**Hand-over after the visit to the university robotics laboratory**

They study how an arm that yields to the touch should be controlled, and want a pneumatic robot arm with a five-finger hand. It is a left arm of adult size, on its own stand, with valves and electronics on board. Students work within its reach.

**Volume and price**
- Two a year, at about €60,000 each to build.

**Arm**
- Seven axes, placed as in a human arm.
- At least 700 mm from shoulder to fingertips.
- The upper arm rises forward to level and 70° out to the side. The elbow bends 115° and the forearm turns 140°.
- It carries 1 kg in the hand.
- Arm and hand together weigh 4.5 kg at most.

**Hand**
- Each finger bends by itself, the fingers spread, and the thumb can oppose them.
- It closes within a second.
- At most 220 mm from wrist centre to fingertip, and 0.6 kg.

**Stand**
- Shoulder 700 to 900 mm above the floor. Feet within 450 x 600 mm.
- The whole unit weighs 16 kg at most, as two people carry it to lectures. There it stands free and moves without a load. In the laboratory it may be fixed to the floor.

**Site**
- Dry room, 15 to 30 °C, about two hours' use a day.
- Filtered air at 0.6 MPa through an 8 mm tube.
- 12 V bench supply, of which the unit may take 45 W.
- Their computer talks over RS-485.

**Safety**
- One button stops everything. Within half a minute the arm must have stopped pressing and be free to move by hand.
- At switch-on the computer must know the arm's position before anything moves.

The designer's answer:

## What 1 kg in the hand asks of each joint

I take an upper arm of 320 mm, a forearm of 275 mm and a hand of 200 mm: 795 mm of reach. The mass budget is 1.2, 0.8 and 0.5 kg for these, and 1.2 kg for the moving shoulder. The load sits in the grasp, 129 mm beyond the wrist and 62 mm in front of the hand's mid-plane.

With the arm level, the shoulder holds 9.81 × (1.2 × 0.16 + 0.8 × 0.46 + 0.5 × 0.675 + 1 × 0.724) = 15.9 N m. The other joints follow in the same way.

| Joint | Needed, N m | Given at 0.6 MPa, N m |
|---|---|---|
| J1, J2 shoulder, arm level | 15.9 | 26 |
| J3 arm twist, elbow at 90° | 6.8 | 7.5 |
| J4 elbow, forearm level | 6.8 | 10 at 45°, 7.4 at 115°, 6.6 at 130° |
| J5 forearm twist, wrist flexed | 1.7 | 2.5 |
| J6 wrist flex | 1.8 | 1.9 at the ends of its range |
| J7 wrist tilt | 1.7 | 2.5 at the weaker end; 1.4 with J6 fully flexed as well |

## Choices that shape the arm

| Question | Chosen | Alternative | Why it loses |
|---|---|---|---|
| Shoulder lever | Two links between cylinder and arm | Cylinder on a plain crank | 100 mm of stroke over 120° allows a 58 mm crank. Level, it gives 435 N × 37 mm × 0.875 = 14 N m, and 15.9 is needed |
| Twist | Piston rod in a helical cam, inside the limb | Rack and pinion | The same 58 mm stroke and torque, but the cylinder lies across a limb 44 mm thick |
| Hand power | Electric motors in the hand | Small air cylinders | Eight motions need 16 more tubes across the wrist; one 5 mm cable replaces them |
| Finger joints | One motor a finger, ropes to the other joints | A motor at each joint | A drive takes 30.5 mm behind its joint; the middle segment is 29 mm long |
| Stand | Slotted aluminium rails | Welded frame | At two a year the cost aim doesn't carry a welding jig and machining afterwards |

## Shoulder and elbow: a lever that grows with the load

Each shoulder cylinder has 32 mm bore, and pulls with 435 N. Guide links of 77 mm and push links of 60 mm raise J1's effective lever from about 27 mm hanging to 69 mm level, where gravity is strongest: 435 N × 69 mm × 0.875 = 26 N m. An eighth is taken off for friction.

Both cylinders lie on a mast that stands above the shoulder when the arm hangs, where they balance part of the arm about J1. The elbow uses the same mechanism with a 25 mm cylinder beside the upper arm.

J1's bearings are 44 mm apart, and the arm and J1's push links both pull outside them. The links' 670 N at most load the inner one with 670 N × 68 mm / 44 mm = 1,035 N. The arm, taken as level to the side, adds up to (46 N × 108 mm + 15.9 N m) / 44 mm = 475 N. A 6000 bearing stands about 1.9 kN at rest.

## Twist inside the bone

The lower half of each limb is a cylinder barrel. Its rod carries four rollers: two run in straight slots of a guide fixed to the barrel, two in helical slots of a sleeve fixed to the upper half. A lead of 130 mm turns 58 mm of stroke into 160°. J3 gives 452 N × 130 mm / 2π × 0.8 = 7.5 N m.

At full torque the rollers press J3's slots with roughly 1300 MPa, so these tracks are hardened steel. J5 has a 20 mm bore and loads its sleeve far less, so that sleeve is hard-anodised aluminium.

## Wrist and hand

The wrist turns on a cross. Two cylinders of 16 mm bore work it, with levers of 30 and 31 mm.

The hand has eight motors: five bend the fingers and thumb, one spreads the fingers, and two swing and lift the thumb. Seven of them share one gear train of 350:1, which serves the cost aim. A 10:1 crown gear is followed by two planet stages in one ring gear. Stall torque is 1.54 mN m × 350 = 0.54 N m, and about 0.3 after bridge and gear losses.

Crossed ropes make root and tip follow the middle joint by 7/10 and 5/7. A straight finger then presses with 0.3 N m / (55 + 0.7 × 98 + 0.71 × 26 mm) = 2 N at its tip. So 1 kg must lie on the palm or hang from the hand; it can't be pinched.

## Holding, stopping and standing

Seven closed-centre spool valves, one an axis, hold the air when shut, but for a leak of about 2 litres a minute each. The stop button cuts the 12 V drive rail. A dump valve then shuts off the supply and vents the manifold, and every chamber bleeds into it through a throttled check valve. The sensors stay on, and the arm's seven encoders are absolute.

I estimate that the stand tips at 22 N m of J1's torque. At 0.6 MPa J1 gives up to 34 N m without friction, so the feet are then screwed to the floor. At 0.35 MPa it would still be 20 N m, and a margin of a tenth is too thin. A regulator on the left upright, under the box, is therefore locked at 0.3 MPa whenever the stand is free, which makes it 17 N m and moves the empty arm. The elbow at 130° then keeps half of its 6.6 N m, or 3.3, and needs 6.8 - 9.81 × 0.404 = 2.8 without the load. The regulator's key stays in the laboratory, and opens it to 0.6 MPa only once the feet are screwed down. Before they are unscrewed, it must be locked at 0.3 MPa again, by its gauge.

## Pieces for two a year

No piece justifies a mould or die.

| Family | Material | Process | What it asks of the shape |
|---|---|---|---|
| Rails, uprights | 6063 profile | Saw, drill | Square ends, nuts in slots |
| Box covers | 5052 sheet | Laser, bend, anodise | One thickness, 2 mm |
| Yoke, links, blocks, most of the hand | 7075 | Mill | Few set-ups, flat seats, dowels |
| Outer tubes, hubs | 6061 | Turn, mill, anodise | Round seats |
| Guides, upper sleeve | 42CrMo4 | Turn, mill, harden tracks, grind | Open slots |
| Barrels; pistons | 304; acetal | Turn | Plain bores, O-ring grooves |
| Spools, valve sleeves | 420 stainless | Turn, harden, grind | Straight diameters to grind |
| Valve bodies, most small gears | Brass | Mill, turn, hob, broach | Short cuts |
| Fingertips | PA12 | Print | Rounded outside |

Bought are the five external cylinders, motors, voice coils, dump valve, regulator, encoders, bearings, ball links, ropes, seals, fittings and fasteners. The cylinders are made to length, because standard ones don't fit; that works against the cost aim.

## Tubes and leads

Fourteen 4 mm tubes leave the open top of the box. J1's two hang in a loop that the mast takes up as it swings. The forearm's six tubes, the wrist's encoder leads and the hand's cable pass the elbow in one bundle. Each finger's motor lead runs through the crossing of its two root axes, so its free length hardly changes.

## Assembly and service

1. Bolt up the stand, with the regulator on its upright, then fit anchor and shoulder base.
2. Build the twist units, fingers and wrist on the bench.
3. Build the yoke round the base, hang the arm between its plates, and fit cylinders and links.
4. Fit the valve block to the rear cover, connect tubes and leads, then close the box.

Ropes can be taken up again at a clamp screw. With its valve off the manifold, a valve sleeve comes out after one screw.

## Check against the brief

| Target | Verdict |
|---|---|
| Reach 700 mm | Met: 795 mm |
| Joint ranges | Met: 100° forward, 80° out, elbow 130°, forearm 160° |
| 1 kg in the hand | To be tested once the arm is weighed: the calculation allows most poses up to 115° of elbow bend, but J4 has only 7.4 N m against 6.8 there, and 6.8 against 6.7 when it pulls, straight and out to the side. J2 has about 10 against up to 10 at its inner end, with the forearm level across the body, and J6 1.9 against 1.8 at the ends of its range. Missed at 130°, with 6.6 N m against 6.8, and with the wrist fully tilted toward the thumb and also fully flexed or bent back, with 1.4 or 1.6 against 1.7. Unless their computer reports an empty hand, the controllers must therefore stop the elbow at 115° and J6 at 35° either way; the model doesn't have these limits yet. Within them J7 at full tilt has 95 N × 20.4 mm = 1.9 N m against 1.7, and J6 has 2.3 against 1.8 |
| Hand motions | Met: eight drives |
| Closes in 1 s | 112° at 170°/s is 0.7 s without load; to be tested in a grasp |
| Hand 220 mm | Met: 200 mm |
| Hand 0.6 kg, arm with hand 4.5 kg, whole 16 kg | Budgets of 0.5, 3.7 and 13.4 kg; to be weighed |
| Feet 450 x 600 mm | Met: 380 x 506 mm |
| Shoulder 700 to 900 mm | Met: 814 mm |
| Free-standing | To be tested at 0.3 MPa |
| 45 W | Not shown yet; it hangs on a cap in the boards' programs. Uncapped, coils 34, motors 8 and dump valve 3 W make 45 before the boards, and stalled motors take 19. The rear board therefore holds its coils to 1.7 A in all, or 20.4 W, and the front board its motors to 0.7 A, or 8.4 W. With 3 W for the dump valve and 12 W for the lamp and the boards' two switching regulators, that makes 44 W, without what the bridges draw for themselves. This must be measured, and the coils' cap lowered if the sum passes 45. When all seven axes move, their valves open about half as far, which slows the arm; to be tested with real motion. When all five fingers press at once, each motor has 0.14 A instead of 0.2, and a straight finger about 1.4 N at its tip instead of 2 |
| Air, 12 V, RS-485 | Drawn: 8 mm inlet, 12 V socket, and a line to both boards. The regulator's pressure drop has to be worked out, as each 0.01 MPa takes a sixtieth of the arm's torques at 0.6 MPa |
| Yields to the touch | The air gives way; how far is to be calculated for each joint, and whether their control needs pressure sensors, which the model lacks |
| One stop button | Not met yet: it cuts off every valve and motor, but with 1 kg J1 then sinks at 23°/s until finer jets slow it |
| Students within reach | Not shown: J1's 90°/s alone moves the fingertips at 1.25 m/s. The blow must be calculated, and the speeds capped to suit, before release |
| Free by hand in 30 s | Estimated time constant 5 s at most with the present bleed jets, and longer with finer ones; to be tested |
| Dry room, two hours a day | Open joints suit the room, and NBR seals its 15 to 30 °C; wear to be tested |
| Position known at switch-on | Met for the arm; the hand must first run to its open stops |
| €60,000 | Not costed; every piece must be priced before release. Served by the slotted rails, the repeated finger drive and the absence of moulds and dies |

Weak spots that stay open until changed:
- There are no brakes, so trapped air holds like a spring, and after a stop the arm sinks. Finer bleed jets must slow it until it can't hurt anyone below; their size has to be tested against the half minute.
- The links are open and can pinch. They must get covers, whose room and weight have to be worked out.
- Hanging straight, the fingertips are 19 mm above the floor and can touch the left foot rail. The uprights must grow by 30 mm: that lifts the fingertips to 49 mm, over the 30 mm rail, and the shoulder to 844 mm.
- J2, J4, J6 and J7 have almost no reserve, or none, at an end of their ranges. They need larger bores, for which room has yet to be found.

Still missing from the model that follows:
- Link covers, finer jets, longer uprights, larger bores and the controllers' limits for the elbow and J6: no release without them.

design.py (build123d, millimetres) builds the pieces and their assembly, and ends with product, the parts list, where each made piece names the folder of its shop programs. Its other words: bodies: what moves as one, the first standing still; joins: how the copies of a body hold; joints: a tree, each at 0 in the pose drawn; stops: copies that meet at the end of a range; loops: pins that close a linkage; couples: gears, screws, belts and cables; cables: drawn only; order: each copy with the way it comes from, and how far; show: about six seconds of the product at work; yearly: how many are made in a year; spec: the ratings, loads, sizes and flows of such a product; drives: what moves each axis; tools: tool points with their payload. Part 1 of 5:

FILE: design.py
"""Seven-axis pneumatic left arm with an eight-motor, five-finger hand, on its valve box and stand."""

from collections import defaultdict
from contextlib import contextmanager
from math import acos, atan2, cos, degrees, dist, hypot, pi, radians, sin, sqrt, tan

from build123d import *


# ---------------------------------------------------------------- pose, degrees from the hanging, straight arm
SWING, LIFT, ARM_TWIST, ELBOW = 38, 21, -4, 58  # lift counts inward; twist 0 folds the forearm across the box
FORE_TWIST, WRIST_FLEX, WRIST_TILT = -45, 45, 0
FINGER_BENDS = {"index": 24, "middle": 27, "ring": 24, "little": 35}  # at the middle joints
THUMB_SWING, THUMB_LIFT, THUMB_BEND = 105, 60, 7

# ---------------------------------------------------------------- ranges
SWING_RANGE, LIFT_RANGE, ELBOW_RANGE = (-20, 100), (-80, 21), (0, 130)  # the arm's are human-like
ARM_TWIST_RANGE, FORE_TWIST_RANGE = (-160, 0), (-70, 90)
WRIST_FLEX_RANGE, WRIST_TILT_RANGE = (-45, 50), (-20, 30)
FULL_BEND, FULL_SPREAD, THUMB_SWING_RANGE, THUMB_LIFT_RANGE = 112, 15, (0, 120), (-10, 60)

# ---------------------------------------------------------------- skeleton
SHOULDER = (45, -65, 814)
UPPER_ARM, FOREARM = 320, 275

# ---------------------------------------------------------------- screws; all in the arm and hand are set with threadlocker
CLEAR = {1.6: 1.8, 2: 2.2, 3: 3.4, 4: 4.5, 5: 5.5, 8: 9}  # clearance holes
SUNK_HEAD = {1.6: 3, 2: 4.5, 3: 6.7, 4: 9}  # countersunk heads, ISO 7046 and ISO 10642
CAP_HEAD = {2: 3.8, 3: 5.5, 4: 7, 5: 8.5, 8: 13}  # ISO 4762
BUTTON_HEAD = {2: (3.5, 1.3), 3: (5.7, 1.65), 4: (7.6, 2.2), 5: (9.5, 2.75)}  # ISO 7380: diameter, height
NUT = {3: (5.5, 2.4), 8: (13, 6.8)}  # ISO 4032: flats, height
WASHER = {2: (2.2, 5, 0.3), 3: (3.2, 7, 0.5), 8: (8.4, 16, 1.6)}  # ISO 7089: bore, outside, thickness
KEY = {1.6: 0.9, 2: 1.3, 3: 2, 4: 2.5, 5: 3, 8: 6}  # hexagon sockets
PITCH = {1.6: 0.35, 2: 0.4, 3: 0.5, 4: 0.7, 5: 0.8, 8: 1.25, 10: 1.5}
G_QUARTER, G_QUARTER_CORE, G_QUARTER_PITCH = 13.157, 11.8, 1.337  # ISO 228 G1/4
G_EIGHTH, G_EIGHTH_PITCH = 9.728, 0.907  # ISO 228 G1/8
RUN, SLIDE, PRESS, SEAT = 0.07, 0.02, 0.02, 0.01  # play of a pin that turns, and of one that is pushed in; how tight a pressed one sits, and a bearing
PORT, AIR_TUBE, PRESSURE_BAR = 5, 4, 6  # M5 ports for 4 mm tube

# ---------------------------------------------------------------- stand: 30 series profile, slot 8
RAIL, RAIL_CORNER, RAIL_CORE = 30, 2, 6.8
SLOT, SLOT_LIP, SLOT_ROOM, SLOT_DEPTH = 8.2, 2.1, 16.6, 9
BOX_WIDTH, BOX_DEPTH, BOX_LOW, BOX_HIGH = 320, 80, 375, 775
FOOT_BACK, FOOT_LENGTH = 218, 500
REAR_RAIL_AT, END_CAP = 170, 3
# The stand tips over its left foot at 22 N m of J1's torque. Standing free, as at a show, its regulator is locked at 0.3 MPa, which gives 17 N m and
# swings the empty arm. For 0.6 MPa and the payload both feet must be screwed to the floor; the right one then pulls on its screws with 35 N.
FLOOR_SCREWS = (25, FOOT_LENGTH - 25)  # holes in the slots' floors
UPRIGHT_LENGTH = BOX_HIGH - 2 * RAIL
CORE_SCREWS = (1.5 * RAIL, BOX_WIDTH - 1.5 * RAIL)  # top rail to uprights
GUSSET_LEG, GUSSET_WIDTH, GUSSET_WALL = 28, 20, 4

# ---------------------------------------------------------------- box
SHEET, BEND_RADIUS = 2, 2
EDGE_BREAK = 0.3  # the blue sheets are too large to tumble: their blanks are brushed by hand on both sides
PANEL_EDGE, PANEL_SEAM, PANEL_TOP = 2, 566, 768
PANEL_COLUMNS = (RAIL / 2, BOX_WIDTH - RAIL / 2)
PANEL_ROWS, COVER_ROWS, SIDE_ROWS = (574, 672, 760), (383, 557), (410, 567, 725)
COVER_FOOT, COVER_SHOULDER, COVER_OUT, COVER_TOP = 30, 45, 28, 565
LAMP_AT, LAMP_HOLE = (57, 551), 10.2
BOARD_AT, BOARD_SIZE, BOARD_HOLES, BOARD_THICK = (208, 471), (100, 145), (89, 133), 1.6  # boards
BOARD_POSTS, HEADER_AT, HEADER_PITCH = (8, 22), 58, 2.54
ENCODER_HEADER, OUTPUT_HEADER, POWER_INLET, SERIAL_INLET = 31, -23, 28, -24  # along the board's short edges
DUMP_OUTLET = (-42, -34)
TERMINAL_SCREWS = ((108, 434), (108, 509))
SHELF_AT, SHELF_PITCH, SHELF_LOW, SHELF_SIZE = (213, 390), 20, 377, (60, 34, 19)  # socket shelf
SOCKET_PITCH, SOCKET_OUT, PANEL_HOLE, DATA_HOLE = 30, 20, 16.2, 12.2  # the supply's plug doesn't fit the data socket
STOP_AT = (270, 715)  # on the back
DUMP_AT, DUMP_SIZE, DUMP_PORTS, DUMP_SCREWS = (80, 450), (44, 27, 18), 8, ((-17.5, 9), (17.5, 9))  # 3/2 valve G1/8 in the rear cover
CLINCH = 4.2  # hole for the shelf's M3 self-clinching nuts
P_CLIP_AT, P_CLIP, P_CLIP_BAND, P_CLIP_REACH = (1.5 * RAIL, 672), 9, 1.2, 13  # behind the left upright
REGULATOR_AT, REGULATOR_HALF, REGULATOR_FOOT, REGULATOR_PORT = (RAIL, 250), 20, 3, 22  # behind the same upright, under the box
REGULATOR_SCREWS = ((-RAIL / 2, -26), (RAIL / 2, 26))  # one in each slot

# ---------------------------------------------------------------- valves
VALVES, VALVE_PITCH, VALVE_SIZE, VALVE_MIDDLE = 7, 27, (24, 48, 27), 26
SPOOL, SPOOL_NECK, SPOOL_HALF, SPOOL_TRAVEL, SPOOL_PLAY = 8, 5.5, 18, 1.5, 0.012  # ground: each valve leaks about 2 litres a minute
SPOOL_LEVEL, SPOOL_LAP, SPOOL_BORE, BALANCE_GROOVE = 13, 0.3, 3, (6.6, 0.5)
VALVE_SLEEVE, VALVE_SLEEVE_HALF, RING_GROOVE, DRIVE_WIRE, WIRE_GRIP = 12, 19.5, 10, 0.8, 7
VALVE_WAY, VALVE_WORK, VALVE_VENT = 3.2, 7, 14  # port size; work ports and vents from the middle
VALVE_SCREWS, SLEEVE_KEEPER = ((-9, 11), (9, 41)), (0, SPOOL_LEVEL + 8.5)
SLEEVE_SEAL, SLEEVE_CORD, SLEEVE_GLAND, SLEEVE_GROOVE, FEED_SEAL = 10, 1, 0.8, 1.3, 17.5  # O-rings 10 x 1 between the ports, and 17.5 x 1.5 under a valve
PORT_RECESS, RECESS_WIDTH, RECESS_RAMP = 12.6, 3.4, 0.6  # in the bore: the O-rings, 12.4 across, pass the ports without touching their edges
BLEED_CHECK, BLEED_CHECK_LENGTH, BLEED_WAY = 2.5, 5, 1.5
PORT_JETS = {"Wide air elbow": 1, "Air elbow": 0.7, "Fine air elbow": 0.5}  # throttles in the cylinders' ports: if a tube comes off, the joint stays under twice its rated speed
THROTTLES = {  # each axis's elbows, and the jet in its bleed checks
    "swing": ("Wide air elbow", 0.35), "lift": ("Wide air elbow", 0.35), "arm twist": ("Air elbow", 0.2), "elbow": ("Air elbow", 0.2),
    "forearm twist": ("Fine air elbow", 0.1), "wrist flex": ("Fine air elbow", 0.1), "wrist tilt": ("Fine air elbow", 0.1)}
MANIFOLD_LENGTH, MANIFOLD_HIGH, MANIFOLD_TOP = 196, 18, 608
MANIFOLD_SCREWS = (-2.5 * VALVE_PITCH, 0.5 * VALVE_PITCH, 2.5 * VALVE_PITCH)
VALVE_PLACES = [(k - (VALVES - 1) / 2) * VALVE_PITCH for k in range(VALVES)]
COIL, COIL_LENGTH, COIL_NOSE, COIL_PITCH = 22, 24, 10, 0.75

# ---------------------------------------------------------------- swing joints J1, J2, J4: x along the limb, z the axis
AXLE, SHOULDER_AXLE, AXLE_STUB, HUB_BOSS = 8, 10, 4, 1.5  # axles, bearings and encoders
FORK_IN, FORK_OUT = 18.5, 25.5
BEARINGS = {  # bore, inner ring, outside, width
    "698": (8, 11.5, 19, 6), "684": (4, 5.6, 9, 4), "686": (6, 8.2, 13, 5), "6804": (20, 23.8, 32, 7), "6900": (10, 13.8, 22, 6), "6000": (10, 15.1, 26, 8)}
HUB_RADIUS, HUB_HALF, HUB_WAIST, ELBOW_HUB, DEEP_CORNER = 14, 18, 11, 9.5, 3.5
ENCODER, ENCODER_HIGH, ENCODER_TAB = 15, 6.5, 2.5
ENCODER_SCREWS = ((13, -3.5), (13, 3.5))
LINK_THICK, LINK_PIN, LINK_HOLE, LINK_STEP = 3.8, 5, 5.03, 4  # greased pins; push link and guide link lie one step apart
E_GROOVE, E_CLIP, PIN_END = 4, 0.7, 2  # DIN 6799 4
TRUNNION, TRUNNION_SEAT, TRUNNION_PILOT, TRUNNION_THREAD, TRUNNION_REACH = 10, 19.5, (6, 3.5), 5, 9.3
GUIDE_PIVOT, GUIDE_LINK, PUSH_LINK, LINK_END = (-29, -4), 77, 60, 6.5
LIFT_PIVOT, SWING_PIVOT = (56, -5), (56, 0)  # where the push links take hold
ELBOW_GUIDE_PIVOT, ELBOW_PIVOT, ELBOW_GUIDE_LINK, ELBOW_PUSH_LINK, ELBOW_LINK_END = (-15.5, 0), (-10, -22), 61, 50, 5.5
LUG_HALF, EYE_RADIUS, EYE_REACH, ROD_THREAD = 7, 7, 18, 8

# ---------------------------------------------------------------- yoke: y along J1, toward the box
SWING_PLANE, SWING_HUB = 40, 86.5  # J1's linkage and J1's hub
MAST, MAST_WALL, MAST_FOOT, MAST_TOP = 22, 2, -42, -286
MAST_BLOCK, MAST_SCREWS, MAST_SEAT, MAST_BOSS, MAST_BOSS_END = -66, (-54, -275), 21.5, 31, -264
SPINE_BACK, SPINE_FRONT, SPINE_EDGE = -28, -16, -5
LIFT_CYLINDER_AT, SWING_CYLINDER_AT = (-274, -38), (-274, -4)
CYLINDER_TONGUE, CYLINDER_PIN, CLEVIS_HALF, MAST_CLEVIS = 12, 6, 13, 10
BLOCK_SCREWS = ((-35.5, 7), (-23, 7))
WALL_RADIUS, WALL_SCREWS, WALL_DOWELS = 17, (11, 7.5), 13.5  # inner and outer wall
PLATE_DOWEL, WALL_DOWEL, DOWEL_DEPTH = 4, 3, 6  # pressed into the blocks; the plates slide on
TOP_DOWELS, UNDER_DOWELS = ((-22, -9), (-22, 40)), ((-22, -9), (-45, 9))
SPINE_SCREWS = ((-22, 24), (-22, 56))
BASE_FOOT, BASE_SCREWS, BASE_POST = (0, 92, 8), (15, 75), 22  # from, to, thickness; M8 bolts through the top rail
ANCHOR_SCREWS, ANCHOR_KEYS, ANCHOR_FOOT, ANCHOR_SIDES, KEY_WINDOW = (711, 731), (701, 741), 6, (-36, 10), 10.5

# bought cylinders: bore, tube, caps, rear cap's face, front cap's face, cap length, rod, stroke, rod shoulder drawn in
# They are made to length, as the arm leaves no room for those of ISO 6432. Each stroke ends within 1 degree of its joint's range, and is its stop.
SHOULDER_CYLINDER = (32, 34, 38, 9, 172, 20, 10, 100, 198)
LIFT_CYLINDER = (*SHOULDER_CYLINDER[:-2], 86, 208)
ELBOW_CYLINDER = (25, 26.5, 28, 8, 120, 11, 10, 80, 121.8)
WRIST_CYLINDER = (16, 17.3, 18.5, 14, 92, 10, 5, 45, 111.7)  # J7 stops on the cross
ELBOW_CYLINDER_AT = (128, -38)

# ---------------------------------------------------------------- twist units J3, J5: x from the shoulder or elbow
TUBE_START, TUBE_END, TUBE_BORE, TUBE_NOSE = 20, 116, 32, 36
UPPER_TUBE, FORE_TUBE = 44, 40
HUB_SCREWS_AT, SPIGOT, SPIGOT_END = 26.5, TUBE_BORE - 0.03, 30
SLEEVE_START, SLEEVE_END, SLEEVE_BORE = 39, 109, 20.6
CAM_LEAD, CAM_STROKE, CAM_SLOT, CAM_END, CAM_MIDDLE = 130, 58, 8.1, 8.4, (SLEEVE_START + SLEEVE_END) / 2
UPPER_SLOTS, FORE_SLOTS = 130, -30  # where the guides' slots stand, so that the cams pass between the sleeves' screws
BRACKET_SCREWS, LOCK_SCREW = (80, 89), 68
INDEX_STEP, INDEX_FLATS, INDEX_LENGTH = 30, 31.2, 18  # twelve flats round a sleeve's end, as the mill has no rotary axis
GUIDE, GUIDE_BORE, GUIDE_START, GUIDE_SLOT = 20, 15, 29, 8.04
CLIP_GROOVE, CLIP_THICK = 19, 1.2  # DIN 471 20 x 1.2
FOLLOWER, FOLLOWER_LENGTH, FOLLOWER_HALF = 14.8, 10, 6.2
ROLLER, ROLLER_WIDTH, ROLLER_BUSH, ROLLER_PIN, ROLLER_PIN_LENGTH = 8, 3, 4.5, 3, 30
TWIST_MODULE, UPPER_TEETH, FORE_TEETH, PINION_TEETH, TWIST_PLAY = 0.5, 88, 80, 40, 0.04
FLANGE_START, HEAD_START, HEAD_END, UPPER_HEAD, FORE_HEAD = 117, 122, 134, 22.5, 20.5
UPPER_TIES, FORE_TIES = ([(a * half, b * half) for a in (-1, 1) for b in (-1, 1)] for half in (13.3, 11.8))  # tie screws on a square
TWIST_ROD, TWIST_ROD_THREAD, PISTON_AT, PISTON_LENGTH, PISTON_THREAD = 8, 5, 96, 16, 13.5  # from the follower
BUSH, BUSH_LENGTH, PILOT = 12, 10, 16
PILOT_RELIEF = 0.3  # over the pilot's end, so that a head block bears on its guide's flange alone
SEAL_CORD, SEAL_GROOVE, BARREL_SPIGOT = 1.5, 2, 6
RESTING_SEAL, SLIDING_SEAL = 1.2, 1.35  # glands that squeeze the cord by a fifth, and by a tenth
UPPER_BORE, UPPER_BARREL, UPPER_BARREL_END = 32, 34, 232
FORE_BORE, FORE_BARREL, FORE_BARREL_END = 20, 22, 222
END_FLANGE, UPPER_END_HALF, FORE_END_HALF, END_PORT = 15.5, 18, 16.5, 7.5
CHEEK_HALF, CHEEK_START = 12, 248
CHEEK_SCREWS, CHEEK_DOWELS, TONGUE_END = ((262, 0), (270, -4.5), (270, 4.5)), ((253, 0), (278, 0)), 282
COUNTER, COUNTER_START, COUNTER_END = 13, 96, 114  # twist encoder
BRACKET_START, BRACKET_RING, BRACKET_END, BRACKET_FOOT = 76, 102, 112, 2.4

# ---------------------------------------------------------------- wrist: y toward the thumb, z out of the palm
CROSS_HALF, EAR_IN, WRIST_PIN, WRIST_AXLE, CROSS_PIN, CROSS_PIN_AT = 9, 9.5, 4, 6, 2, (0, 5.5)
FORK_EAR_THICK, FORK_EAR_HALF, FORK_EAR_END, FORK_SEAT = 5, 7.5, 37.3, 22.5  # the ears' seat starts this far behind the axis
HAND_EAR_THICK, HAND_EAR_HALF, HAND_EAR_END = 6, 8.5, 21.3
EAR_NOTCH, EAR_NOTCH_AT = 8, (6.5, 10.8)  # room for the fork's ears, with flex and tilt both at their ends
FORK_EAR_SCREWS, FORK_EAR_DOWELS = ((26, 3.3), (33, -3.3)), ((25.5, -4.2), (34, 4.2))
HAND_EAR_SCREWS, HAND_EAR_DOWELS = ((18.5, 0),), ((18.5, -5.5), (18.5, 5.5))
EAR_DOWEL, EAR_DOWEL_LENGTH = 3, 10  # they take J5's 3 N m: 390 N on one of a fork ear's, 55 MPa in shear; the M3 screws only clamp
STOP_BAR, STOP_BACK, STOP_REACH, STOP_HEEL = 4, 8.2, (20, 17.5), 16  # the bar whose ends stop J7
BALL, BALL_HIGH, BALL_SHANK = 7, 7.5, 14
TILT_BALL, FLEX_BALL, BALLS_BACK = (31, 0), (-11, -30), 128

# ---------------------------------------------------------------- hand
PALM_GAP, PALM_PLATE, PALM_START = 7.6, 2, 15.5
ROOTS = {"index": (92, 30), "middle": (102, 9), "ring": (92, -12), "little": (76, -33)}
LEVERS = {"index": (23,), "middle": (), "ring": (23, 32), "little": (16,)}
ROCKER_AT, ROCKER_ARM = (69, 9), (8, 5)
LEVER_TOP, LEVER_END, SPREAD_LINK_THICK, SMALL_PIVOT = -5.3, 2.7, 1.4, 3
ROOT_HALF, ROOT_TAIL, ROOT_PIN, WIRE_WAY = (5, 6, 7.5), 12, 2.5, 2.2
NOSE_START, NOSE_HALF, NOSE_LOW = 3.8, 2.8, 7.2  # the nose that stops a straight finger's root
LINER_END, FAN_HALF, FAN_FRONT = -1.5, 3.5, 2.6  # the slot in which a finger's lead swings
TAIL_SCREW, SECTOR_SCREWS = 9, ((-8.5, -3), (-8.5, 3))
SECTOR_MODULE, SECTOR_TEETH, SECTOR_MESH, SECTOR_SPAN, SECTOR_LOW = 0.4, 240, 22.5, (5.25, 24.75), 5.9
SPREAD_WINDOW_AT, SPREAD_PIN = (-20, 3.5), 2  # a pin of the palm plate stands in this window of the sector, and stops the spread shut and open
POSTS = ((62, 29.5), (54, -32))
FLANGE_SCREWS = ((18.5, -13), (18.5, -22.5))
HAND_SOCKET_AT, HAND_SOCKET_SCREWS = (40, -33.5), 6.5  # a nano-D socket, its plug and its two brackets as one block
PALM_WINDOWS = ((29, -19, 11), (54, 19, 11), (64, -5, 12), (79, 10, 11), (59, -20, 7))
PROXIMAL, MIDDLE, DISTAL = 43, 29, 26
THUMB_AT, THUMB_LEAN, THUMB_OFFSET, THUMB_LENGTH = (29, 26, 11), 15, 22, 42  # the swing motor leans into the palm

# ---------------------------------------------------------------- finger drive: origin on the joint, x away from the motor, y to the back, z the axis
FINGER_HALF, HOUSING_HALF, CHEEK_IN, CHEEK_SEAT = 9.5, 7.6, 6.1, 5.8
WALL_AT, MOTOR_AT, HOUSING_BACK, LONG_BACK = 10.5, 14.5, 25.2, 32
MOTOR, MOTOR_LENGTH, MOTOR_NOSE, MOTOR_SHAFT, MOTOR_LEAD, WINDOW = 15, 16, 6, 0.8, 4, 8  # the lead leaves the rear face off its centre
CHEEK_SCREWS_AT = ((-12.4, -4.8), (-12.4, 4.8))
SIDE_SCREWS = ((-18, -7.5), (-18, 7.5))
CORNER_SCREWS = [(y, z) for y in (-7.8, 7.8) for z in (-4.5, 4.5)]
MOTOR_SCREW_AT, IDLER_AT = -16.4, -12.5
MODULE, SHIFT, PRESSURE, GEAR_PLAY, CROWN_MODULE = 0.3, 0.3, 25, 0.02, 0.2  # the finest hob
MOTOR_TEETH, CROWN_TEETH, SUN_TEETH, PLANET_TEETH, RING_TEETH = 8, 80, 8, 16, 40
CROWN, CROWN_FACE, CROWN_ROOT, CROWN_BACK, CROWN_RELIEF = 18.2, -0.68, -1.2, -2.6, (13.3, 16.5)
CROWN_SHIM = (1.1, 5, 0.1)  # bore, outside, thickness
SUN_ADDENDUM, SUN_WIDTH, SUN_SHANK, SHANK_LENGTH, SHANK_BITE, PLANET_WIDTH = 0.8, 2.35, 2.4, 1.5, 0.08, 2.1
PLANET_BORE, PLANET_PIN = 2, 1.97
OPEN_STOP, LIFT_STOP, SWING_STOP, SWING_FACE = (10.5, 7), 6, 4.9, 11.4  # the fingers' lug; the thumb's levers and face
CARRIER_AT, CARRIER_THICK, STAGES = 1.8, 1.55, (-0.5, 3.5)
RING, RING_LOW, RING_HIGH, EYE = 13.6, -0.5, 5.7, 7.6
FINGER_AXLE = 1
PLANET_RADIUS = MODULE * (SUN_TEETH + PLANET_TEETH) / 2
PLANETS = [(PLANET_RADIUS * cos(radians(a)), PLANET_RADIUS * sin(radians(a))) for a in (0, 120, 240)]
ROPE, ROPE_PLANE, TIP_ROPE_PLANE, CORE_FACE = 0.45, 8.35, 7.95, 7.4  # the tip rope's strands cross in 1.3 over the core
NIPPLE, NIPPLE_LENGTH, NIPPLE_TOP, NIPPLE_INSET, ROOT_NIPPLE, TIP_NIPPLE = 1.6, 2, 0.65, 0.3, 56, 150  # in the arcs that the ropes never leave
ROOT_ROPE_WAY, TIP_ROPE_WAY, TIP_CLAMP = (9.4, 160), (6.2, 30), 5  # radius and angle of the holes for their ends
ROOT_PULLEY, MIDDLE_PULLEY, CHEEK_PULLEY, TIP_PULLEY, IDLER = 10, 7, 5, 7, 4  # radii to the rope's middle
PULLEY_HUB, PULLEY_SCREWS = 9, [(2.7 * cos(radians(a)), 2.7 * sin(radians(a))) for a in (0, 120, 240)]
COVER_IN, COVER_OUT_FACE, COVER_END = 8.7, 9.9, 7.4
CORE_SCREWS_AT = ((16.5, -5), (16.5, 5))
TIP_HUB, TIP_START, TIP_TAB, TIP_SCREWS = 7.3, 8, 4.8, ((14, -2.3), (14, 2.3))
TIP_PLATE, TIP_PLATE_THICK, TIP_PLATE_SCREWS = (8.6, 14.4, -5.5, 5.5, 1.5), 1.2, ((11.5, -2.6), (11.5, 2.6))  # on a fingertip's side
TIP_WINDOW, TIP_WINDOW_AT, TIP_FLOOR, PULLEY_WINDOWS = 5, 4.8, 2.3, 6.9
COLLAR_START, COLLAR_WIRES, COLLAR_SCREWS = 9.9, (10.7, 2.6, -3), ((13.3, -7.5), (13.3, 7.5))
STRAP_SCREWS = ((-9, -3.5), (-9, 3.5))
THUMB_SHIFT = (WALL_AT + LONG_BACK) / 2  # from the swing gears to the lift axis, along the hand
SPONGE, SPONGE_AT = 70, (129, 10, 62)


# ================================================================ sketches and features
CUT = Mode.SUBTRACT
WAYS = {s + a: Vector(*(float(s + "1") * (a == b) for b in "XYZ")) for s in "+-" for a in "XYZ"}
SKETCH_PLANES = {"X": Plane.YZ, "Y": Plane.XZ, "Z": Plane.XY}


def point(axis, at, level):
    """The point that lies at (u, v) across an axis, and at a level along it."""
    u, v = at
    return Vector({"X": (level, u, v), "Y": (u, level, v), "Z": (u, v, level)}[axis])


def facing(way, at, level, ahead=None):
    """A place whose z looks that way, and whose x looks ahead."""
    return Plane(point(way[1], at, level), x_dir=WAYS[ahead or ("+Y" if way[1] == "X" else "+X")], z_dir=WAYS[way]).location


def polar(radius, angle, about=(0, 0)):
    return about[0] + radius * cos(radians(angle)), about[1] + radius * sin(radians(angle))


def swung(at, angle):
    return polar(hypot(*at), heading((0, 0), at) + angle)


def heading(a, b):
    return degrees(atan2(b[1] - a[1], b[0] - a[0]))


def tangents(circles):
    """For each circle (u, v, radius) of a closed band, the angles at which the band meets and leaves it."""
    leaves = [heading(a, b) - degrees(acos((a[2] - b[2]) / dist(a[:2], b[:2]))) for a, b in zip(circles, circles[1:] + circles[:1])]
    meets = leaves[-1:] + leaves[:-1]
    return [(a, a + (b - a) % 360 if c[2] >= 0 else a - (a - b) % 360) for a, b, c in zip(meets, leaves, circles)]


def lobe(*circles):
    """What a taut band encloses, anticlockwise round circles (u, v, radius); a negative radius is a hollow."""
    arcs = [[polar(r, t, (u, v)) for t in (a, (a + b) / 2, b)] for (u, v, r), (a, b) in zip(circles, tangents(circles))]
    with BuildSketch() as sketch:
        with BuildLine():
            for arc, following in zip(arcs, arcs[1:] + arcs[:1]):
                if dist(arc[0], arc[2]) > 1e-4:
                    ThreePointArc(*arc)
                if dist(arc[2], following[0]) > 1e-4:
                    Line(arc[2], following[0])
        make_face()
    return sketch.sketch


def outline(*corners):
    """A polygon through corners (u, v), or (u, v, radius) where they are rounded."""
    if sum(a[0] * b[1] - a[1] * b[0] for a, b in zip(corners, corners[1:] + corners[:1])) < 0:
        corners = corners[::-1]
    circles = []
    for before, corner, after in zip(corners[-1:] + corners[:-1], corners, corners[1:] + corners[:1]):
        turn = (heading(corner, after) - heading(before, corner) + 180) % 360 - 180
        radius = (corner[2] if len(corner) > 2 else 0) * (1 if turn > 0 else -1)
        circles.append((*polar(radius / cos(radians(turn / 2)), heading(before, corner) + turn / 2 + 90, corner), radius))
    return lobe(*circles)


def oblong(u0, u1, v0, v1, radius=0):
    return outline((u0, v0, radius), (u1, v0, radius), (u1, v1, radius), (u0, v1, radius))


def discs(diameter, *centres):
    with BuildSketch() as sketch:
        with Locations(*(centres or [(0, 0)])):
            Circle(diameter / 2)
    return sketch.sketch


def hexagon(flats):
    return outline(*[polar(flats / sqrt(3), a) for a in range(0, 360, 60)])


def gear(module, teeth, shift=0, play=GEAR_PLAY, pressure=PRESSURE, tip=1, root=1.25, only=None):
    """Involute teeth, the first on +x; "only" names the teeth of a sector."""
    pitch, slope = module * teeth / 2, radians(pressure)
    base, low, high = pitch * cos(slope), pitch + module * (shift - root), pitch + module * (shift + tip)

    def half(radius):
        roll = acos(min(base / radius, 1))
        return degrees((module * (pi / 2 + 2 * shift * tan(slope)) - play) / 2 / pitch + tan(slope) - slope - tan(roll) + roll)

    flank = (low, (max(low, base) + high) / 2, high)
    sides = [[polar(r, 360 * k / teeth + side * half(r)) for r in flank[::-side]] for k in only or range(teeth) for side in (-1, 1)]
    with BuildSketch() as sketch:
        with BuildLine():
            add([Edge.make_three_point_arc(*side) for side in sides] + [Edge.make_line(a[2], b[0]) for a, b in zip(sides, sides[1:])])
            Polyline(sides[-1][2], *[(0, 0)] * bool(only), sides[0][0])
        make_face()
    return sketch.sketch


def pad(axis, start, end, *sketches, mode=Mode.ADD):
    """Extrudes sketches that lie across an axis from one level to another."""
    for sketch in sketches:
        extrude(Pos(point(axis, (0, 0), start)) * (SKETCH_PLANES[axis] * sketch), amount=end - start, dir=WAYS["+" + axis], mode=mode)


def pocket(axis, start, end, *sketches):
    pad(axis, start, end, *sketches, mode=CUT)


def turned(profile, axis="Z", spots=((0, 0),), mode=Mode.ADD):
    """Revolves a closed profile of (diameter, level) about an axis through each spot."""
    with Locations(*[facing("+" + axis, spot, 0) for spot in spots]):
        add(Solid.revolve(Face(Wire.make_polygon([(d / 2, 0, level) for d, level in profile])), 360, Axis.Z), mode=mode)


def bar(diameter, start, end, edge=0, bore=0):
    """The profile of a bar or ring with broken outer edges."""
    rim = [(diameter - 2 * edge, start), (diameter, start + edge), (diameter, end - edge), (diameter - 2 * edge, end)]
    return [(bore, start), *(rim if edge else rim[1:3]), (bore, end)]


def hole(axis, spots, diameter, mouth, floor, sink=0, frame=Location()):
    """Holes from a mouth to a floor; sink is the diameter of a 90 degree lead-in or countersink."""
    lead = [(sink, mouth), (diameter, mouth + (sink - diameter) / 2 * (1 if floor > mouth else -1))] if sink else [(diameter, mouth)]
    with Locations(frame):
        turned([(0, mouth), *lead, (diameter, floor), (0, floor)], axis, spots, CUT)


def sunk_hole(axis, spots, thread, mouth, floor):
    hole(axis, spots, CLEAR[thread], mouth, floor, SUNK_HEAD[thread])


def bearing_seat(axis, spot, size, inner, outer):
    """An N7 seat that opens to the inner face, with a lip that touches the outer ring only."""
    _, _, outside, width = BEARINGS[size]
    hole(axis, [spot], outside - SEAT, inner, inner + (width if outer > inner else -width), outside + 0.6)
    hole(axis, [spot], outside - (2 if outside > 10 else 1.4), inner, outer)


CENTRE = [(0, 0)]


# ================================================================ stand and box
def rail_section(cores=(0,)):
    """A slotted profile with one or two cores."""
    face, reach = RAIL / 2, max(cores) + RAIL / 2
    side = [(face + 1, SLOT / 2), (face - SLOT_LIP, SLOT / 2), (face - SLOT_LIP, SLOT_ROOM / 2, 0.4), (face - 4.6, SLOT_ROOM / 2, 1), (face - SLOT_DEPTH, 3.9, 1)]
    groove = outline(*side, *[(u, -v, *r) for u, v, *r in side[::-1]])
    with BuildSketch() as section:
        RectangleRounded(2 * reach, RAIL, RAIL_CORNER)
        with Locations(*[Location((x, 0), a) for x in cores for a in (90, 270)], Location((max(cores), 0), 0), Location((min(cores), 0), 180)):
            add(groove, mode=CUT)
        with Locations(*[(x, 0) for x in cores]):
            Circle(RAIL_CORE / 2, mode=CUT)
        if len(cores) > 1:
            quarter = [(9.5, 3.5, 1), (4, 9, 1), (4, 12.8, 1)]
            half = quarter + [(-u, v, r) for u, v, r in quarter[::-1]]
            add(outline(*half, *[(-u, -v, r) for u, v, r in half]), mode=CUT)
    return section.sketch


def make_foot_rail():
    with BuildPart() as part:
        pad("Z", 0, FOOT_LENGTH, rail_section())
        hole("Y", [(0, z) for z in FLOOR_SCREWS], CLEAR[4], RAIL / 2 - SLOT_DEPTH, SLOT_DEPTH - RAIL / 2)
    return part.part


def make_cross_rail():
    with BuildPart() as part:
        pad("Z", 0, BOX_WIDTH, rail_section())
    return part.part


def make_top_rail():
    spots = [(0, z) for z in CORE_SCREWS]
    with BuildPart() as part:
        pad("Z", 0, BOX_WIDTH, rail_section())
        hole("Y", spots, 14, RAIL / 2, RAIL / 2 - SLOT_DEPTH)  # the heads pass the slot and bear on its floor
        hole("Y", spots, CLEAR[8], RAIL / 2 - SLOT_DEPTH, -RAIL / 2)
        hole("Y", [(0, z) for z in BASE_SCREWS], CLEAR[8], RAIL / 2, -RAIL / 2)
    return part.part


UPRIGHT_CORES = (-RAIL / 2, RAIL / 2)


def make_upright():
    with BuildPart() as part:
        pad("Z", 0, UPRIGHT_LENGTH, rail_section(UPRIGHT_CORES))
        hole("Z", [(x, 0) for x in UPRIGHT_CORES], 8, UPRIGHT_LENGTH, UPRIGHT_LENGTH - 20)
    return part.part


def folded(*path):
    """The section of a sheet whose one face follows a path, and whose metal lies to the left of it."""
    ways = [heading(a, b) for a, b in zip(path, path[1:])]
    turns = [0, *[(b - a + 180) % 360 - 180 for a, b in zip(ways, ways[1:])], 0]
    near = [(*p, BEND_RADIUS + SHEET * (t > 0) if t else 0) for p, t in zip(path, turns)]
    far = [(*polar(SHEET / cos(radians(t / 2)), w + t / 2 + 90, p), BEND_RADIUS + SHEET * (t < 0) if t else 0) for p, t, w in zip(path, turns, ways[:1] + ways)]
    return outline(*near, *far[::-1])


def break_edges(sheet):
    """The rim of both faces of a sheet, but for its corners and the lines of its bends."""
    rim = [face for face in sheet.faces() if any(abs(edge.length - SHEET) < 1e-4 for edge in face.edges())]
    chamfer([edge for face in rim for edge in face.edges() if abs(edge.length - SHEET) > 1e-4], EDGE_BREAK)


PANEL_HOLES = [(x, z) for x in PANEL_COLUMNS for z in PANEL_ROWS]
ANCHOR_HOLES = [(RAIL + x, z) for x in UPRIGHT_CORES for z in ANCHOR_SCREWS]
COVER_HOLES = [(x, z) for x in PANEL_COLUMNS for z in COVER_ROWS]
BOARD_CORNERS = [(a * BOARD_HOLES[0] / 2, b * BOARD_HOLES[1] / 2) for a in (-1, 1) for b in (-1, 1)]
BOARD_SCREWS = [(BOARD_AT[0] + u, BOARD_AT[1] + v) for u, v in BOARD_CORNERS]
SHELF_SCREWS = [(SHELF_AT[0] + k * SHELF_PITCH, SHELF_AT[1]) for k in (-1, 0, 1)]
COVER_INSIDE = SHEET - COVER_OUT
SOCKETS = [(SHELF_AT[0] + k * SOCKET_PITCH / 2, COVER_INSIDE + SOCKET_OUT) for k in (-1, 1)]
MANIFOLD_HOLES = [(BOX_WIDTH / 2 + x, MANIFOLD_TOP - MANIFOLD_HIGH / 2) for x in MANIFOLD_SCREWS]
DUMP_HOLES = [(DUMP_AT[0] + u, DUMP_AT[1] + v) for u, v in DUMP_SCREWS]
SIDE_HOLES = [(RAIL / 2, z) for z in SIDE_ROWS]
COVER_PATH = [(PANEL_EDGE, -SHEET), (COVER_FOOT, -SHEET), (COVER_SHOULDER, -COVER_OUT)]
COVER_PATH += [(BOX_WIDTH - x, y) for x, y in COVER_PATH[::-1]]
REAR_PATH = [(BOX_WIDTH + SHEET, PANEL_EDGE), (BOX_WIDTH + SHEET, BOX_DEPTH), (-SHEET, BOX_DEPTH), (-SHEET, PANEL_EDGE)]
SHELF_PATH = [(COVER_INSIDE, SHELF_LOW + SHELF_SIZE[2]), (COVER_INSIDE, SHELF_LOW), (COVER_INSIDE + SHELF_SIZE[1], SHELF_LOW)]


def make_front_panel():
    with BuildPart() as part:
        pad("Y", -SHEET, 0, oblong(PANEL_EDGE, BOX_WIDTH - PANEL_EDGE, PANEL_SEAM, PANEL_TOP, 1))
        break_edges(part)
        hole("Y", PANEL_HOLES + ANCHOR_HOLES, CLEAR[5], -SHEET, 0)
        hole("Y", [(SHOULDER[0], z) for z in ANCHOR_KEYS], KEY_WINDOW, -SHEET, 0)
    return part.part


def make_raised_cover():
    with BuildPart() as part:
        pad("Z", BOX_LOW, COVER_TOP, folded(*COVER_PATH))
        break_edges(part)
        hole("Y", COVER_HOLES, CLEAR[5], -SHEET, 0)
        hole("Y", [*BOARD_SCREWS, *SHELF_SCREWS, *TERMINAL_SCREWS], CLEAR[3], -COVER_OUT, COVER_INSIDE)
        hole("Y", [LAMP_AT], LAMP_HOLE, -COVER_OUT, COVER_INSIDE)
    return part.part


def make_rear_cover():
    with BuildPart() as part:
        pad("Z", BOX_LOW, BOX_HIGH, folded(*REAR_PATH))
        break_edges(part)
        hole("X", SIDE_HOLES, CLEAR[5], -SHEET, BOX_WIDTH + SHEET)
        hole("Y", MANIFOLD_HOLES, CLEAR[4], BOX_DEPTH, BOX_DEPTH - SHEET)
        hole("Y", DUMP_HOLES, CLEAR[3], BOX_DEPTH, BOX_DEPTH - SHEET)
        hole("Y", [STOP_AT], PANEL_HOLE, BOX_DEPTH, BOX_DEPTH - SHEET)
    return part.part


def make_socket_shelf():
    with BuildPart() as part:
        pad("X", SHELF_AT[0] - SHELF_SIZE[0] / 2, SHELF_AT[0] + SHELF_SIZE[0] / 2, folded(*SHELF_PATH))
        hole("Y", SHELF_SCREWS, CLINCH, COVER_INSIDE, COVER_INSIDE + SHEET)
        for where, diameter in zip(SOCKETS, (PANEL_HOLE, DATA_HOLE)):
            hole("Z", [where], diameter, SHELF_LOW, SHELF_LOW + SHEET)
    return part.part


def make_driver_board():
    with BuildPart() as part:
        pad("Z", 0, BOARD_THICK, oblong(-BOARD_SIZE[0] / 2, BOARD_SIZE[0] / 2, -BOARD_SIZE[1] / 2, BOARD_SIZE[1] / 2))
        hole("Z", BOARD_CORNERS, 3.2, BOARD_THICK, 0)
    return part.part


# ================================================================ valves: z = 0 is the manifold's top
WORK_PORTS = [(0, VALVE_MIDDLE + s * VALVE_WORK) for s in (-1, 1)]
VENTS = [(0, VALVE_MIDDLE + s * VALVE_VENT) for s in (-1, 1)]
GALLERY = (VALVE_MIDDLE, -MANIFOLD_HIGH / 2)
VALVE_END = VALVE_MIDDLE + VALVE_SLEEVE_HALF
RECESSES = [VALVE_MIDDLE + z for z in (VALVE_VENT, VALVE_WORK, 0, -VALVE_WORK)]
SLEEVE_SEALS = [s * z / 2 for z in (VALVE_WORK, VALVE_WORK + VALVE_VENT) for s in (-1, 1)]


def make_manifold():
    half = MANIFOLD_LENGTH / 2
    feeds = [(x, VALVE_MIDDLE) for x in VALVE_PLACES]
    with BuildPart() as part:
        pad("Z", -MANIFOLD_HIGH, 0, oblong(-half, half, 0, VALVE_SIZE[1]))
        for side in (-1, 1):
            hole("X", [GALLERY], G_QUARTER_CORE, side * half, 0)
            hole("X", [GALLERY], G_QUARTER, side * half, side * (half - 11))
        hole("Z", feeds, VALVE_WAY, 0, GALLERY[1])
        hole("Z", feeds, FEED_SEAL + 2 * SEAL_CORD, 0, -RESTING_SEAL)  # one O-ring round the feed and both bleed checks
        hole("Z", [(x, y) for x in VALVE_PLACES for _, y in VENTS], VALVE_WAY, 0, -MANIFOLD_HIGH)
        hole("Z", [(x + u, v) for x in VALVE_PLACES for u, v in VALVE_SCREWS], 3, 0, -12)
        hole("Y", [(x, GALLERY[1]) for x in MANIFOLD_SCREWS], 4, VALVE_SIZE[1], VALVE_SIZE[1] - 11)
    return part.part


def valve_body_blank():
    """Both ends of the spool breathe: one by a vent, the other by a gap to the rear cover.

    Under each work port sits a throttled check valve. The supply holds it shut; when the manifold is vented, it bleeds its chamber."""
    width, _, high = VALVE_SIZE
    shoulder = VALVE_MIDDLE - VALVE_SLEEVE_HALF
    with BuildPart() as part:
        pad("Z", 0, high, oblong(-width / 2, width / 2, 0, VALVE_END, 1))
        hole("Z", [(0, shoulder - 1)], 2, high, SPOOL_LEVEL)
        hole("Y", [(0, SPOOL_LEVEL)], VALVE_SLEEVE, VALVE_END, shoulder, VALVE_SLEEVE + 1)
        hole("Y", [SLEEVE_KEEPER], 3, VALVE_END, VALVE_END - 8.5)
        hole("Y", [(0, SPOOL_LEVEL)], COIL_NOSE, 0, shoulder)
        hole("Z", WORK_PORTS, VALVE_WAY, high, SPOOL_LEVEL)
        hole("Z", WORK_PORTS, PORT, high, high - 5.5)
        hole("Z", [(0, VALVE_MIDDLE), *VENTS], VALVE_WAY, 0, SPOOL_LEVEL)
        hole("Z", WORK_PORTS, BLEED_CHECK - PRESS, 0, BLEED_CHECK_LENGTH + 1, BLEED_CHECK + 0.6)
        hole("Z", WORK_PORTS, BLEED_WAY, 0, SPOOL_LEVEL - SPOOL / 2)
        hole("Z", VALVE_SCREWS, CLEAR[3], high, 0)
    return part.part


def make_valve_body():
    blank, half = valve_body_blank(), RECESS_WIDTH / 2
    side = [(0, half + RECESS_RAMP), (VALVE_SLEEVE, half + RECESS_RAMP), (PORT_RECESS, half)]
    with BuildPart() as part:
        add(blank)
        for y in RECESSES:
            turned([(d, y + z) for d, z in side] + [(d, y - z) for d, z in side[::-1]], "Y", [(0, SPOOL_LEVEL)], CUT)
    return part.part


def make_valve_sleeve():
    """Hardened, and ground to its spool. Each ring groove feeds two opposed ports, so that the air puts no side load on the lands.

    It slides in on four O-rings, up to a shoulder, and a screw's washer keeps it there. The spool comes out at the other end, with its coil."""
    outside, half = VALVE_SLEEVE - 0.03, VALVE_SLEEVE_HALF
    levels = [0, *[s * z for z in (VALVE_WORK, VALVE_VENT) for s in (-1, 1)]]
    end = [(SPOOL, half - 0.3), (SPOOL + 0.6, half), (outside - 0.6, half), (outside, half - 0.8)]
    with BuildPart() as part:
        turned(end + [(d, -z) for d, z in end[::-1]])
        for z in levels:
            turned(bar(VALVE_SLEEVE, z - VALVE_WAY / 2 - 0.2, z + VALVE_WAY / 2 + 0.2, bore=RING_GROOVE), mode=CUT)
        for z in SLEEVE_SEALS:
            turned(bar(VALVE_SLEEVE, z - SLEEVE_GROOVE / 2, z + SLEEVE_GROOVE / 2, bore=VALVE_SLEEVE - 2 * SLEEVE_GLAND), mode=CUT)
        hole("Y", [(0, z) for z in levels], VALVE_WAY, VALVE_SLEEVE / 2, -VALVE_SLEEVE / 2)
    return part.part


def make_spool():
    """Closed centre: two lands shut the work ports, and throttle them as they open. No land leaves the sleeve.

    The coil moves it by a spring wire through its bore, which is bonded at the far end while the spool stands at its null."""
    land, lap, end = SPOOL - SPOOL_PLAY, VALVE_WAY / 2 + SPOOL_LAP, VALVE_VENT + VALVE_WAY / 2
    root, wide = BALANCE_GROOVE
    with BuildPart() as part:
        turned(bar(land, -SPOOL_HALF, SPOOL_HALF, 0.3))
        for start, stop in ((-end, -VALVE_WORK - lap), (lap - VALVE_WORK, VALVE_WORK - lap), (VALVE_WORK + lap, end)):
            turned(bar(SPOOL, start, stop, bore=SPOOL_NECK), mode=CUT)
        for z in (-VALVE_WORK, VALVE_WORK):
            turned(bar(SPOOL, z - wide / 2, z + wide / 2, bore=root), mode=CUT)
        hole("Z", CENTRE, SPOOL_BORE, -SPOOL_HALF, SPOOL_HALF - WIRE_GRIP)
        hole("Z", CENTRE, DRIVE_WIRE + 0.1, SPOOL_HALF, SPOOL_HALF - WIRE_GRIP)
    return part.part


# ================================================================ shoulder
INNER_WALL = (SWING_HUB - FORK_IN - BEARINGS["6000"][3] - 1, SWING_HUB - FORK_IN)
OUTER_WALL = (SWING_HUB + FORK_IN, SWING_HUB + FORK_OUT)
INNER_WALL_SCREWS = [(s * WALL_SCREWS[0], sum(INNER_WALL) / 2) for s in (-1, 1)]
OUTER_WALL_SCREWS, OUTER_WALL_DOWELS = ([(s * x, sum(OUTER_WALL) / 2) for s in (-1, 1)] for x in (WALL_SCREWS[1], WALL_DOWELS))
TOP_PLATE_SCREWS = [*BLOCK_SCREWS, *SPINE_SCREWS, *INNER_WALL_SCREWS]
SWING_GUIDE = (GUIDE_PIVOT[0], -GUIDE_PIVOT[1])  # across y
POST_HEIGHT = SHOULDER[2] - BOX_HIGH
FOOT_HOLES = [(x - SHOULDER[0], RAIL / 2 - SHOULDER[1] - SWING_HUB) for x in BASE_SCREWS]


def axle_bore(axis, axle):
    """The two bosses that a hub's bearings rest on, and its reamed bore."""
    pad(axis, -FORK_IN, FORK_IN, discs(axle + 2 * HUB_BOSS))
    hole(axis, CENTRE, axle + SLIDE, FORK_IN, -FORK_IN, axle + 0.6)


def dowel_seats(spots, diameter, face, axis="Z", frame=Location()):
    """Reamed holes in a block's face, for the dowels that locate a plate."""
    hole(axis, spots, diameter - PRESS, face, face - (DOWEL_DEPTH + 1) * (1 if face > 0 else -1), diameter + 0.6, frame)


def make_shoulder_base():
    start, end, thick = BASE_FOOT[0] - SHOULDER[0], BASE_FOOT[1] - SHOULDER[0], BASE_FOOT[2]
    top, half = thick - POST_HEIGHT, BASE_POST / 2
    with BuildPart() as part:
        pad("Y", -HUB_HALF, HUB_HALF, lobe((0, 0, HUB_RADIUS), (-half - 6, top + 6, -6), (start + 2, top - 2, 2), (start, -POST_HEIGHT, 0), (end, -POST_HEIGHT, 0), (end - 2, top - 2, 2), (half + 6, top + 6, -6)))
        axle_bore("Y", SHOULDER_AXLE)
        hole("Y", [(0, -21)], 12, HUB_HALF, -HUB_HALF)
        hole("Z", FOOT_HOLES, CLEAR[8], top, -POST_HEIGHT)
        hole("X", CENTRE, 4, -HUB_RADIUS, 0)
    return part.part


def make_anchor():
    """Holds J1's push links to the upright: its foot spans both slots, and two keys lie in one. Origin on the links' pivot."""
    level = SHOULDER[2] - SWING_PIVOT[0]
    face, low = -SHEET - SHOULDER[1] - SWING_PLANE, ANCHOR_KEYS[0] - 6 - level
    with BuildPart() as part:
        pad("X", -6, 6, outline((-LUG_HALF, 0), (-LUG_HALF, -14, 3), (face - ANCHOR_FOOT - 4, -20, 3), (face - ANCHOR_FOOT, -20), (face - ANCHOR_FOOT, low), (face, low), (face, -11), (LUG_HALF, -11), (LUG_HALF, 0)))
        pad("Y", -LUG_HALF, LUG_HALF, discs(12))
        pad("Y", face - ANCHOR_FOOT, face, oblong(*ANCHOR_SIDES, low, -11))
        pad("Y", face, face + SHEET + SLOT_LIP, *[oblong(0.05 - SLOT / 2, SLOT / 2 - 0.05, z - level - 3, z - level + 3, 0.5) for z in ANCHOR_KEYS])
        hole("Y", CENTRE, LINK_HOLE, LUG_HALF, -LUG_HALF)
        hole("Y", [(x - SHOULDER[0], z - level) for x, z in ANCHOR_HOLES], CLEAR[5], face - ANCHOR_FOOT, face)
    return part.part


def joint_axle(diameter, start):
    with BuildPart() as part:
        turned(bar(diameter, start, FORK_OUT - 1, 0.5))
        turned(bar(AXLE_STUB, 0, FORK_OUT + 5, 0.3))  # for the encoder
        pocket("Y", diameter / 2 - 0.5, diameter, oblong(-diameter, diameter, -4, 4))  # flat for the set screw
    return part.part


def make_axle():
    return joint_axle(AXLE, -FORK_OUT)


def make_shoulder_axle():
    return joint_axle(SHOULDER_AXLE, -FORK_OUT - 1)


def wall_section():
    return lobe((-WALL_RADIUS, -FORK_IN, 0), (WALL_RADIUS, -FORK_IN, 0), (0, 0, WALL_RADIUS))

def make_yoke_spine():
    front = -HUB_RADIUS - 4
    with BuildPart() as part:
        pad("Z", -FORK_IN, FORK_IN, oblong(MAST_BLOCK, front, -HUB_RADIUS, HUB_RADIUS, 2))
        pad("Y", HUB_RADIUS - 2, INNER_WALL[1], oblong(SPINE_BACK, SPINE_FRONT, -FORK_IN, SPINE_EDGE))
        pad("Y", *INNER_WALL, wall_section())
        pad("Y", SWING_PLANE - LUG_HALF, SWING_PLANE + LUG_HALF, lobe((SWING_GUIDE[0] - 5.5, -FORK_IN, 0), (SWING_GUIDE[0] + 5.5, -FORK_IN, 0), (*SWING_GUIDE, 5.5)))
        bearing_seat("Y", (0, 0), "6000", INNER_WALL[1], INNER_WALL[0])
        hole("Y", [SWING_GUIDE], LINK_HOLE, SWING_PLANE + LUG_HALF, SWING_PLANE - LUG_HALF)
        hole("Z", [GUIDE_PIVOT], CLEAR[5], FORK_IN, -FORK_IN)  # J2's pin passes from plate to plate
        hole("X", CENTRE, MAST_SEAT, MAST_BLOCK, MAST_FOOT, MAST_SEAT + 1)
        hole("Z", [*BLOCK_SCREWS, *SPINE_SCREWS, *INNER_WALL_SCREWS], 3, -FORK_IN, 7 - FORK_IN)
        hole("Z", BLOCK_SCREWS, 3, FORK_IN, FORK_IN - 7)
        dowel_seats(TOP_DOWELS, PLATE_DOWEL, -FORK_IN)
        dowel_seats(UNDER_DOWELS, PLATE_DOWEL, FORK_IN)
        hole("Z", [(MAST_SCREWS[0], 0)], CLEAR[4], FORK_IN, 0)
        hole("Z", [(MAST_SCREWS[0], 0)], 4, -FORK_IN, 0)
    return part.part


def make_yoke_wall():
    with BuildPart() as part:
        pad("Y", *OUTER_WALL, wall_section())
        bearing_seat("Y", (0, 0), "6900", *OUTER_WALL)
        hole("Z", OUTER_WALL_SCREWS, 4, -FORK_IN, 7 - FORK_IN)
        dowel_seats(OUTER_WALL_DOWELS, WALL_DOWEL, -FORK_IN)
        hole("Y", [swung(p, -90) for p in ENCODER_SCREWS], 2, OUTER_WALL[1], OUTER_WALL[0])
    return part.part


def yoke_plate(side, screws, dowels):
    """What both plates of the yoke have: J2's bearing, the guide link's pivot, and their screws and dowels."""
    bearing_seat("Z", (0, 0), "6900", side * FORK_IN, side * FORK_OUT)
    hole("Z", [GUIDE_PIVOT], LINK_HOLE, side * FORK_OUT, side * FORK_IN)
    hole("Z", dowels, PLATE_DOWEL + SLIDE, side * FORK_IN, side * FORK_OUT, PLATE_DOWEL + 0.6)
    sunk_hole("Z", screws, 3, side * FORK_OUT, side * FORK_IN)


def make_yoke_top_plate():
    with BuildPart() as part:
        pad("Z", -FORK_OUT, -FORK_IN, lobe((0, 0, 16), (13, 110, 4), (-13, 110, 4), (-26, 78, -10), (-20, 56, 8), (-40, 27, -12), (-32, 5, 9), (-31, -4, 8)))
        yoke_plate(-1, TOP_PLATE_SCREWS, TOP_DOWELS)
        sunk_hole("Z", OUTER_WALL_SCREWS, 4, -FORK_OUT, -FORK_IN)
        hole("Z", OUTER_WALL_DOWELS, WALL_DOWEL + SLIDE, -FORK_IN, -FORK_OUT, WALL_DOWEL + 0.6)
        hole("Z", [(-2, 43)], 16, -FORK_OUT, -FORK_IN)
        hole("Z", [(0, SWING_HUB)], 21, -FORK_OUT, -FORK_IN)
        hole("Z", [(8, 20), (8, 30), (-6, 24)], 3.4, -FORK_OUT, -FORK_IN)
    return part.part


def make_yoke_under_plate():
    with BuildPart() as part:
        pad("Z", FORK_IN, FORK_OUT, lobe((0, 0, 16), (*UNDER_DOWELS[1], 5), (-31, -4, 8)))
        yoke_plate(1, BLOCK_SCREWS, UNDER_DOWELS)
        hole("Z", [swung(p, 90) for p in ENCODER_SCREWS], 2, FORK_OUT, FORK_IN)
    return part.part


def make_mast():
    """Its turned ends are set in their sockets with retaining compound, behind a cross screw each."""
    bore, seat = MAST - 2 * MAST_WALL, MAST_SEAT - 0.04
    with BuildPart() as part:
        turned(bar(seat, MAST_TOP + 2, MAST_FOOT, 0.5, bore), "X")
        turned(bar(MAST, MAST_BOSS_END + 1, MAST_BLOCK - 1, bore=bore), "X")
        hole("Z", [(x, 0) for x in MAST_SCREWS], CLEAR[4], MAST / 2, -MAST / 2)
    return part.part


def make_mast_head():
    top, under, pivot = MAST_TOP - 2, MAST_TOP + 3, LIFT_CYLINDER_AT[0]
    lift, swing, gap, boss = LIFT_CYLINDER_AT[1], -SWING_CYLINDER_AT[1], CYLINDER_TONGUE / 2 + 0.1, MAST_BOSS_END
    with BuildPart() as part:
        pad("X", top, under, oblong(lift - 6, SWING_PLANE + MAST_CLEVIS, -MAST_CLEVIS, MAST_CLEVIS))
        pad("X", top, boss, discs(MAST_BOSS))
        for side in (-1, 1):
            pad("Z", side * gap, side * MAST_CLEVIS, lobe((under, lift - 6, 0), (pivot, lift, 6), (under, lift + 6, 0)))
            pad("Y", SWING_PLANE + side * gap, SWING_PLANE + side * MAST_CLEVIS, lobe((under, swing - 6, 0), (pivot, swing, 6), (under, swing + 6, 0)))
        pocket("Z", MAST_BOSS / 2 - 1, MAST, oblong(top, boss, -MAST, MAST))  # seat of the cross screw
        hole("X", CENTRE, MAST_SEAT, boss, MAST_TOP + 2, MAST_SEAT + 1)
        hole("X", CENTRE, MAST - 2 * MAST_WALL, MAST_TOP + 2, top)
        hole("Z", [LIFT_CYLINDER_AT], CYLINDER_PIN - PRESS, MAST_CLEVIS, -MAST_CLEVIS)
        hole("Y", [(pivot, swing)], CYLINDER_PIN - PRESS, SWING_PLANE + MAST_CLEVIS, SWING_PLANE - MAST_CLEVIS)
        hole("Z", [(MAST_SCREWS[1], 0)], CLEAR[4], MAST, 0)
        hole("Z", [(MAST_SCREWS[1], 0)], 4, -MAST, 0)
    return part.part


def link(length, end):
    pad("Z", -LINK_THICK / 2, LINK_THICK / 2, lobe((0, 0, end), (length, 0, end)))
    link_holes(length)


def link_holes(length):
    hole("Z", [(0, 0), (length, 0)], LINK_HOLE, LINK_THICK / 2, -LINK_THICK / 2, LINK_PIN + 0.6)


def make_guide_link():
    with BuildPart() as part:
        link(GUIDE_LINK, LINK_END)
        hole("Z", [(GUIDE_LINK / 2 + k * 10.5, 0) for k in range(-2, 3)], 7, LINK_THICK / 2, -LINK_THICK / 2)
    return part.part


def make_push_link():
    with BuildPart() as part:
        link(PUSH_LINK, LINK_END)
        pocket("Z", -LINK_THICK, LINK_THICK, lobe((11, 0, 3.2), (17, 0, 3.2)), discs(6.4, (26.5, 0)), lobe((36, 0, 3.2), (PUSH_LINK - 12, 0, 3.2)))
    return part.part


def make_elbow_guide_link():
    """Bowed away from the elbow's hub."""
    bow, end = 95, ELBOW_LINK_END
    centre = (ELBOW_GUIDE_LINK / 2, bow - 5)
    with BuildPart() as part:
        pad("Z", -LINK_THICK / 2, LINK_THICK / 2, lobe((0, 0, end), (centre[0], centre[1] - 15, bow - 15 + end), (ELBOW_GUIDE_LINK, 0, end), (*centre, end - bow)))
        link_holes(ELBOW_GUIDE_LINK)
        hole("Z", [polar(bow, 5.5 * k - 90, centre) for k in range(-2, 3)], 4.5, LINK_THICK / 2, -LINK_THICK / 2)
    return part.part
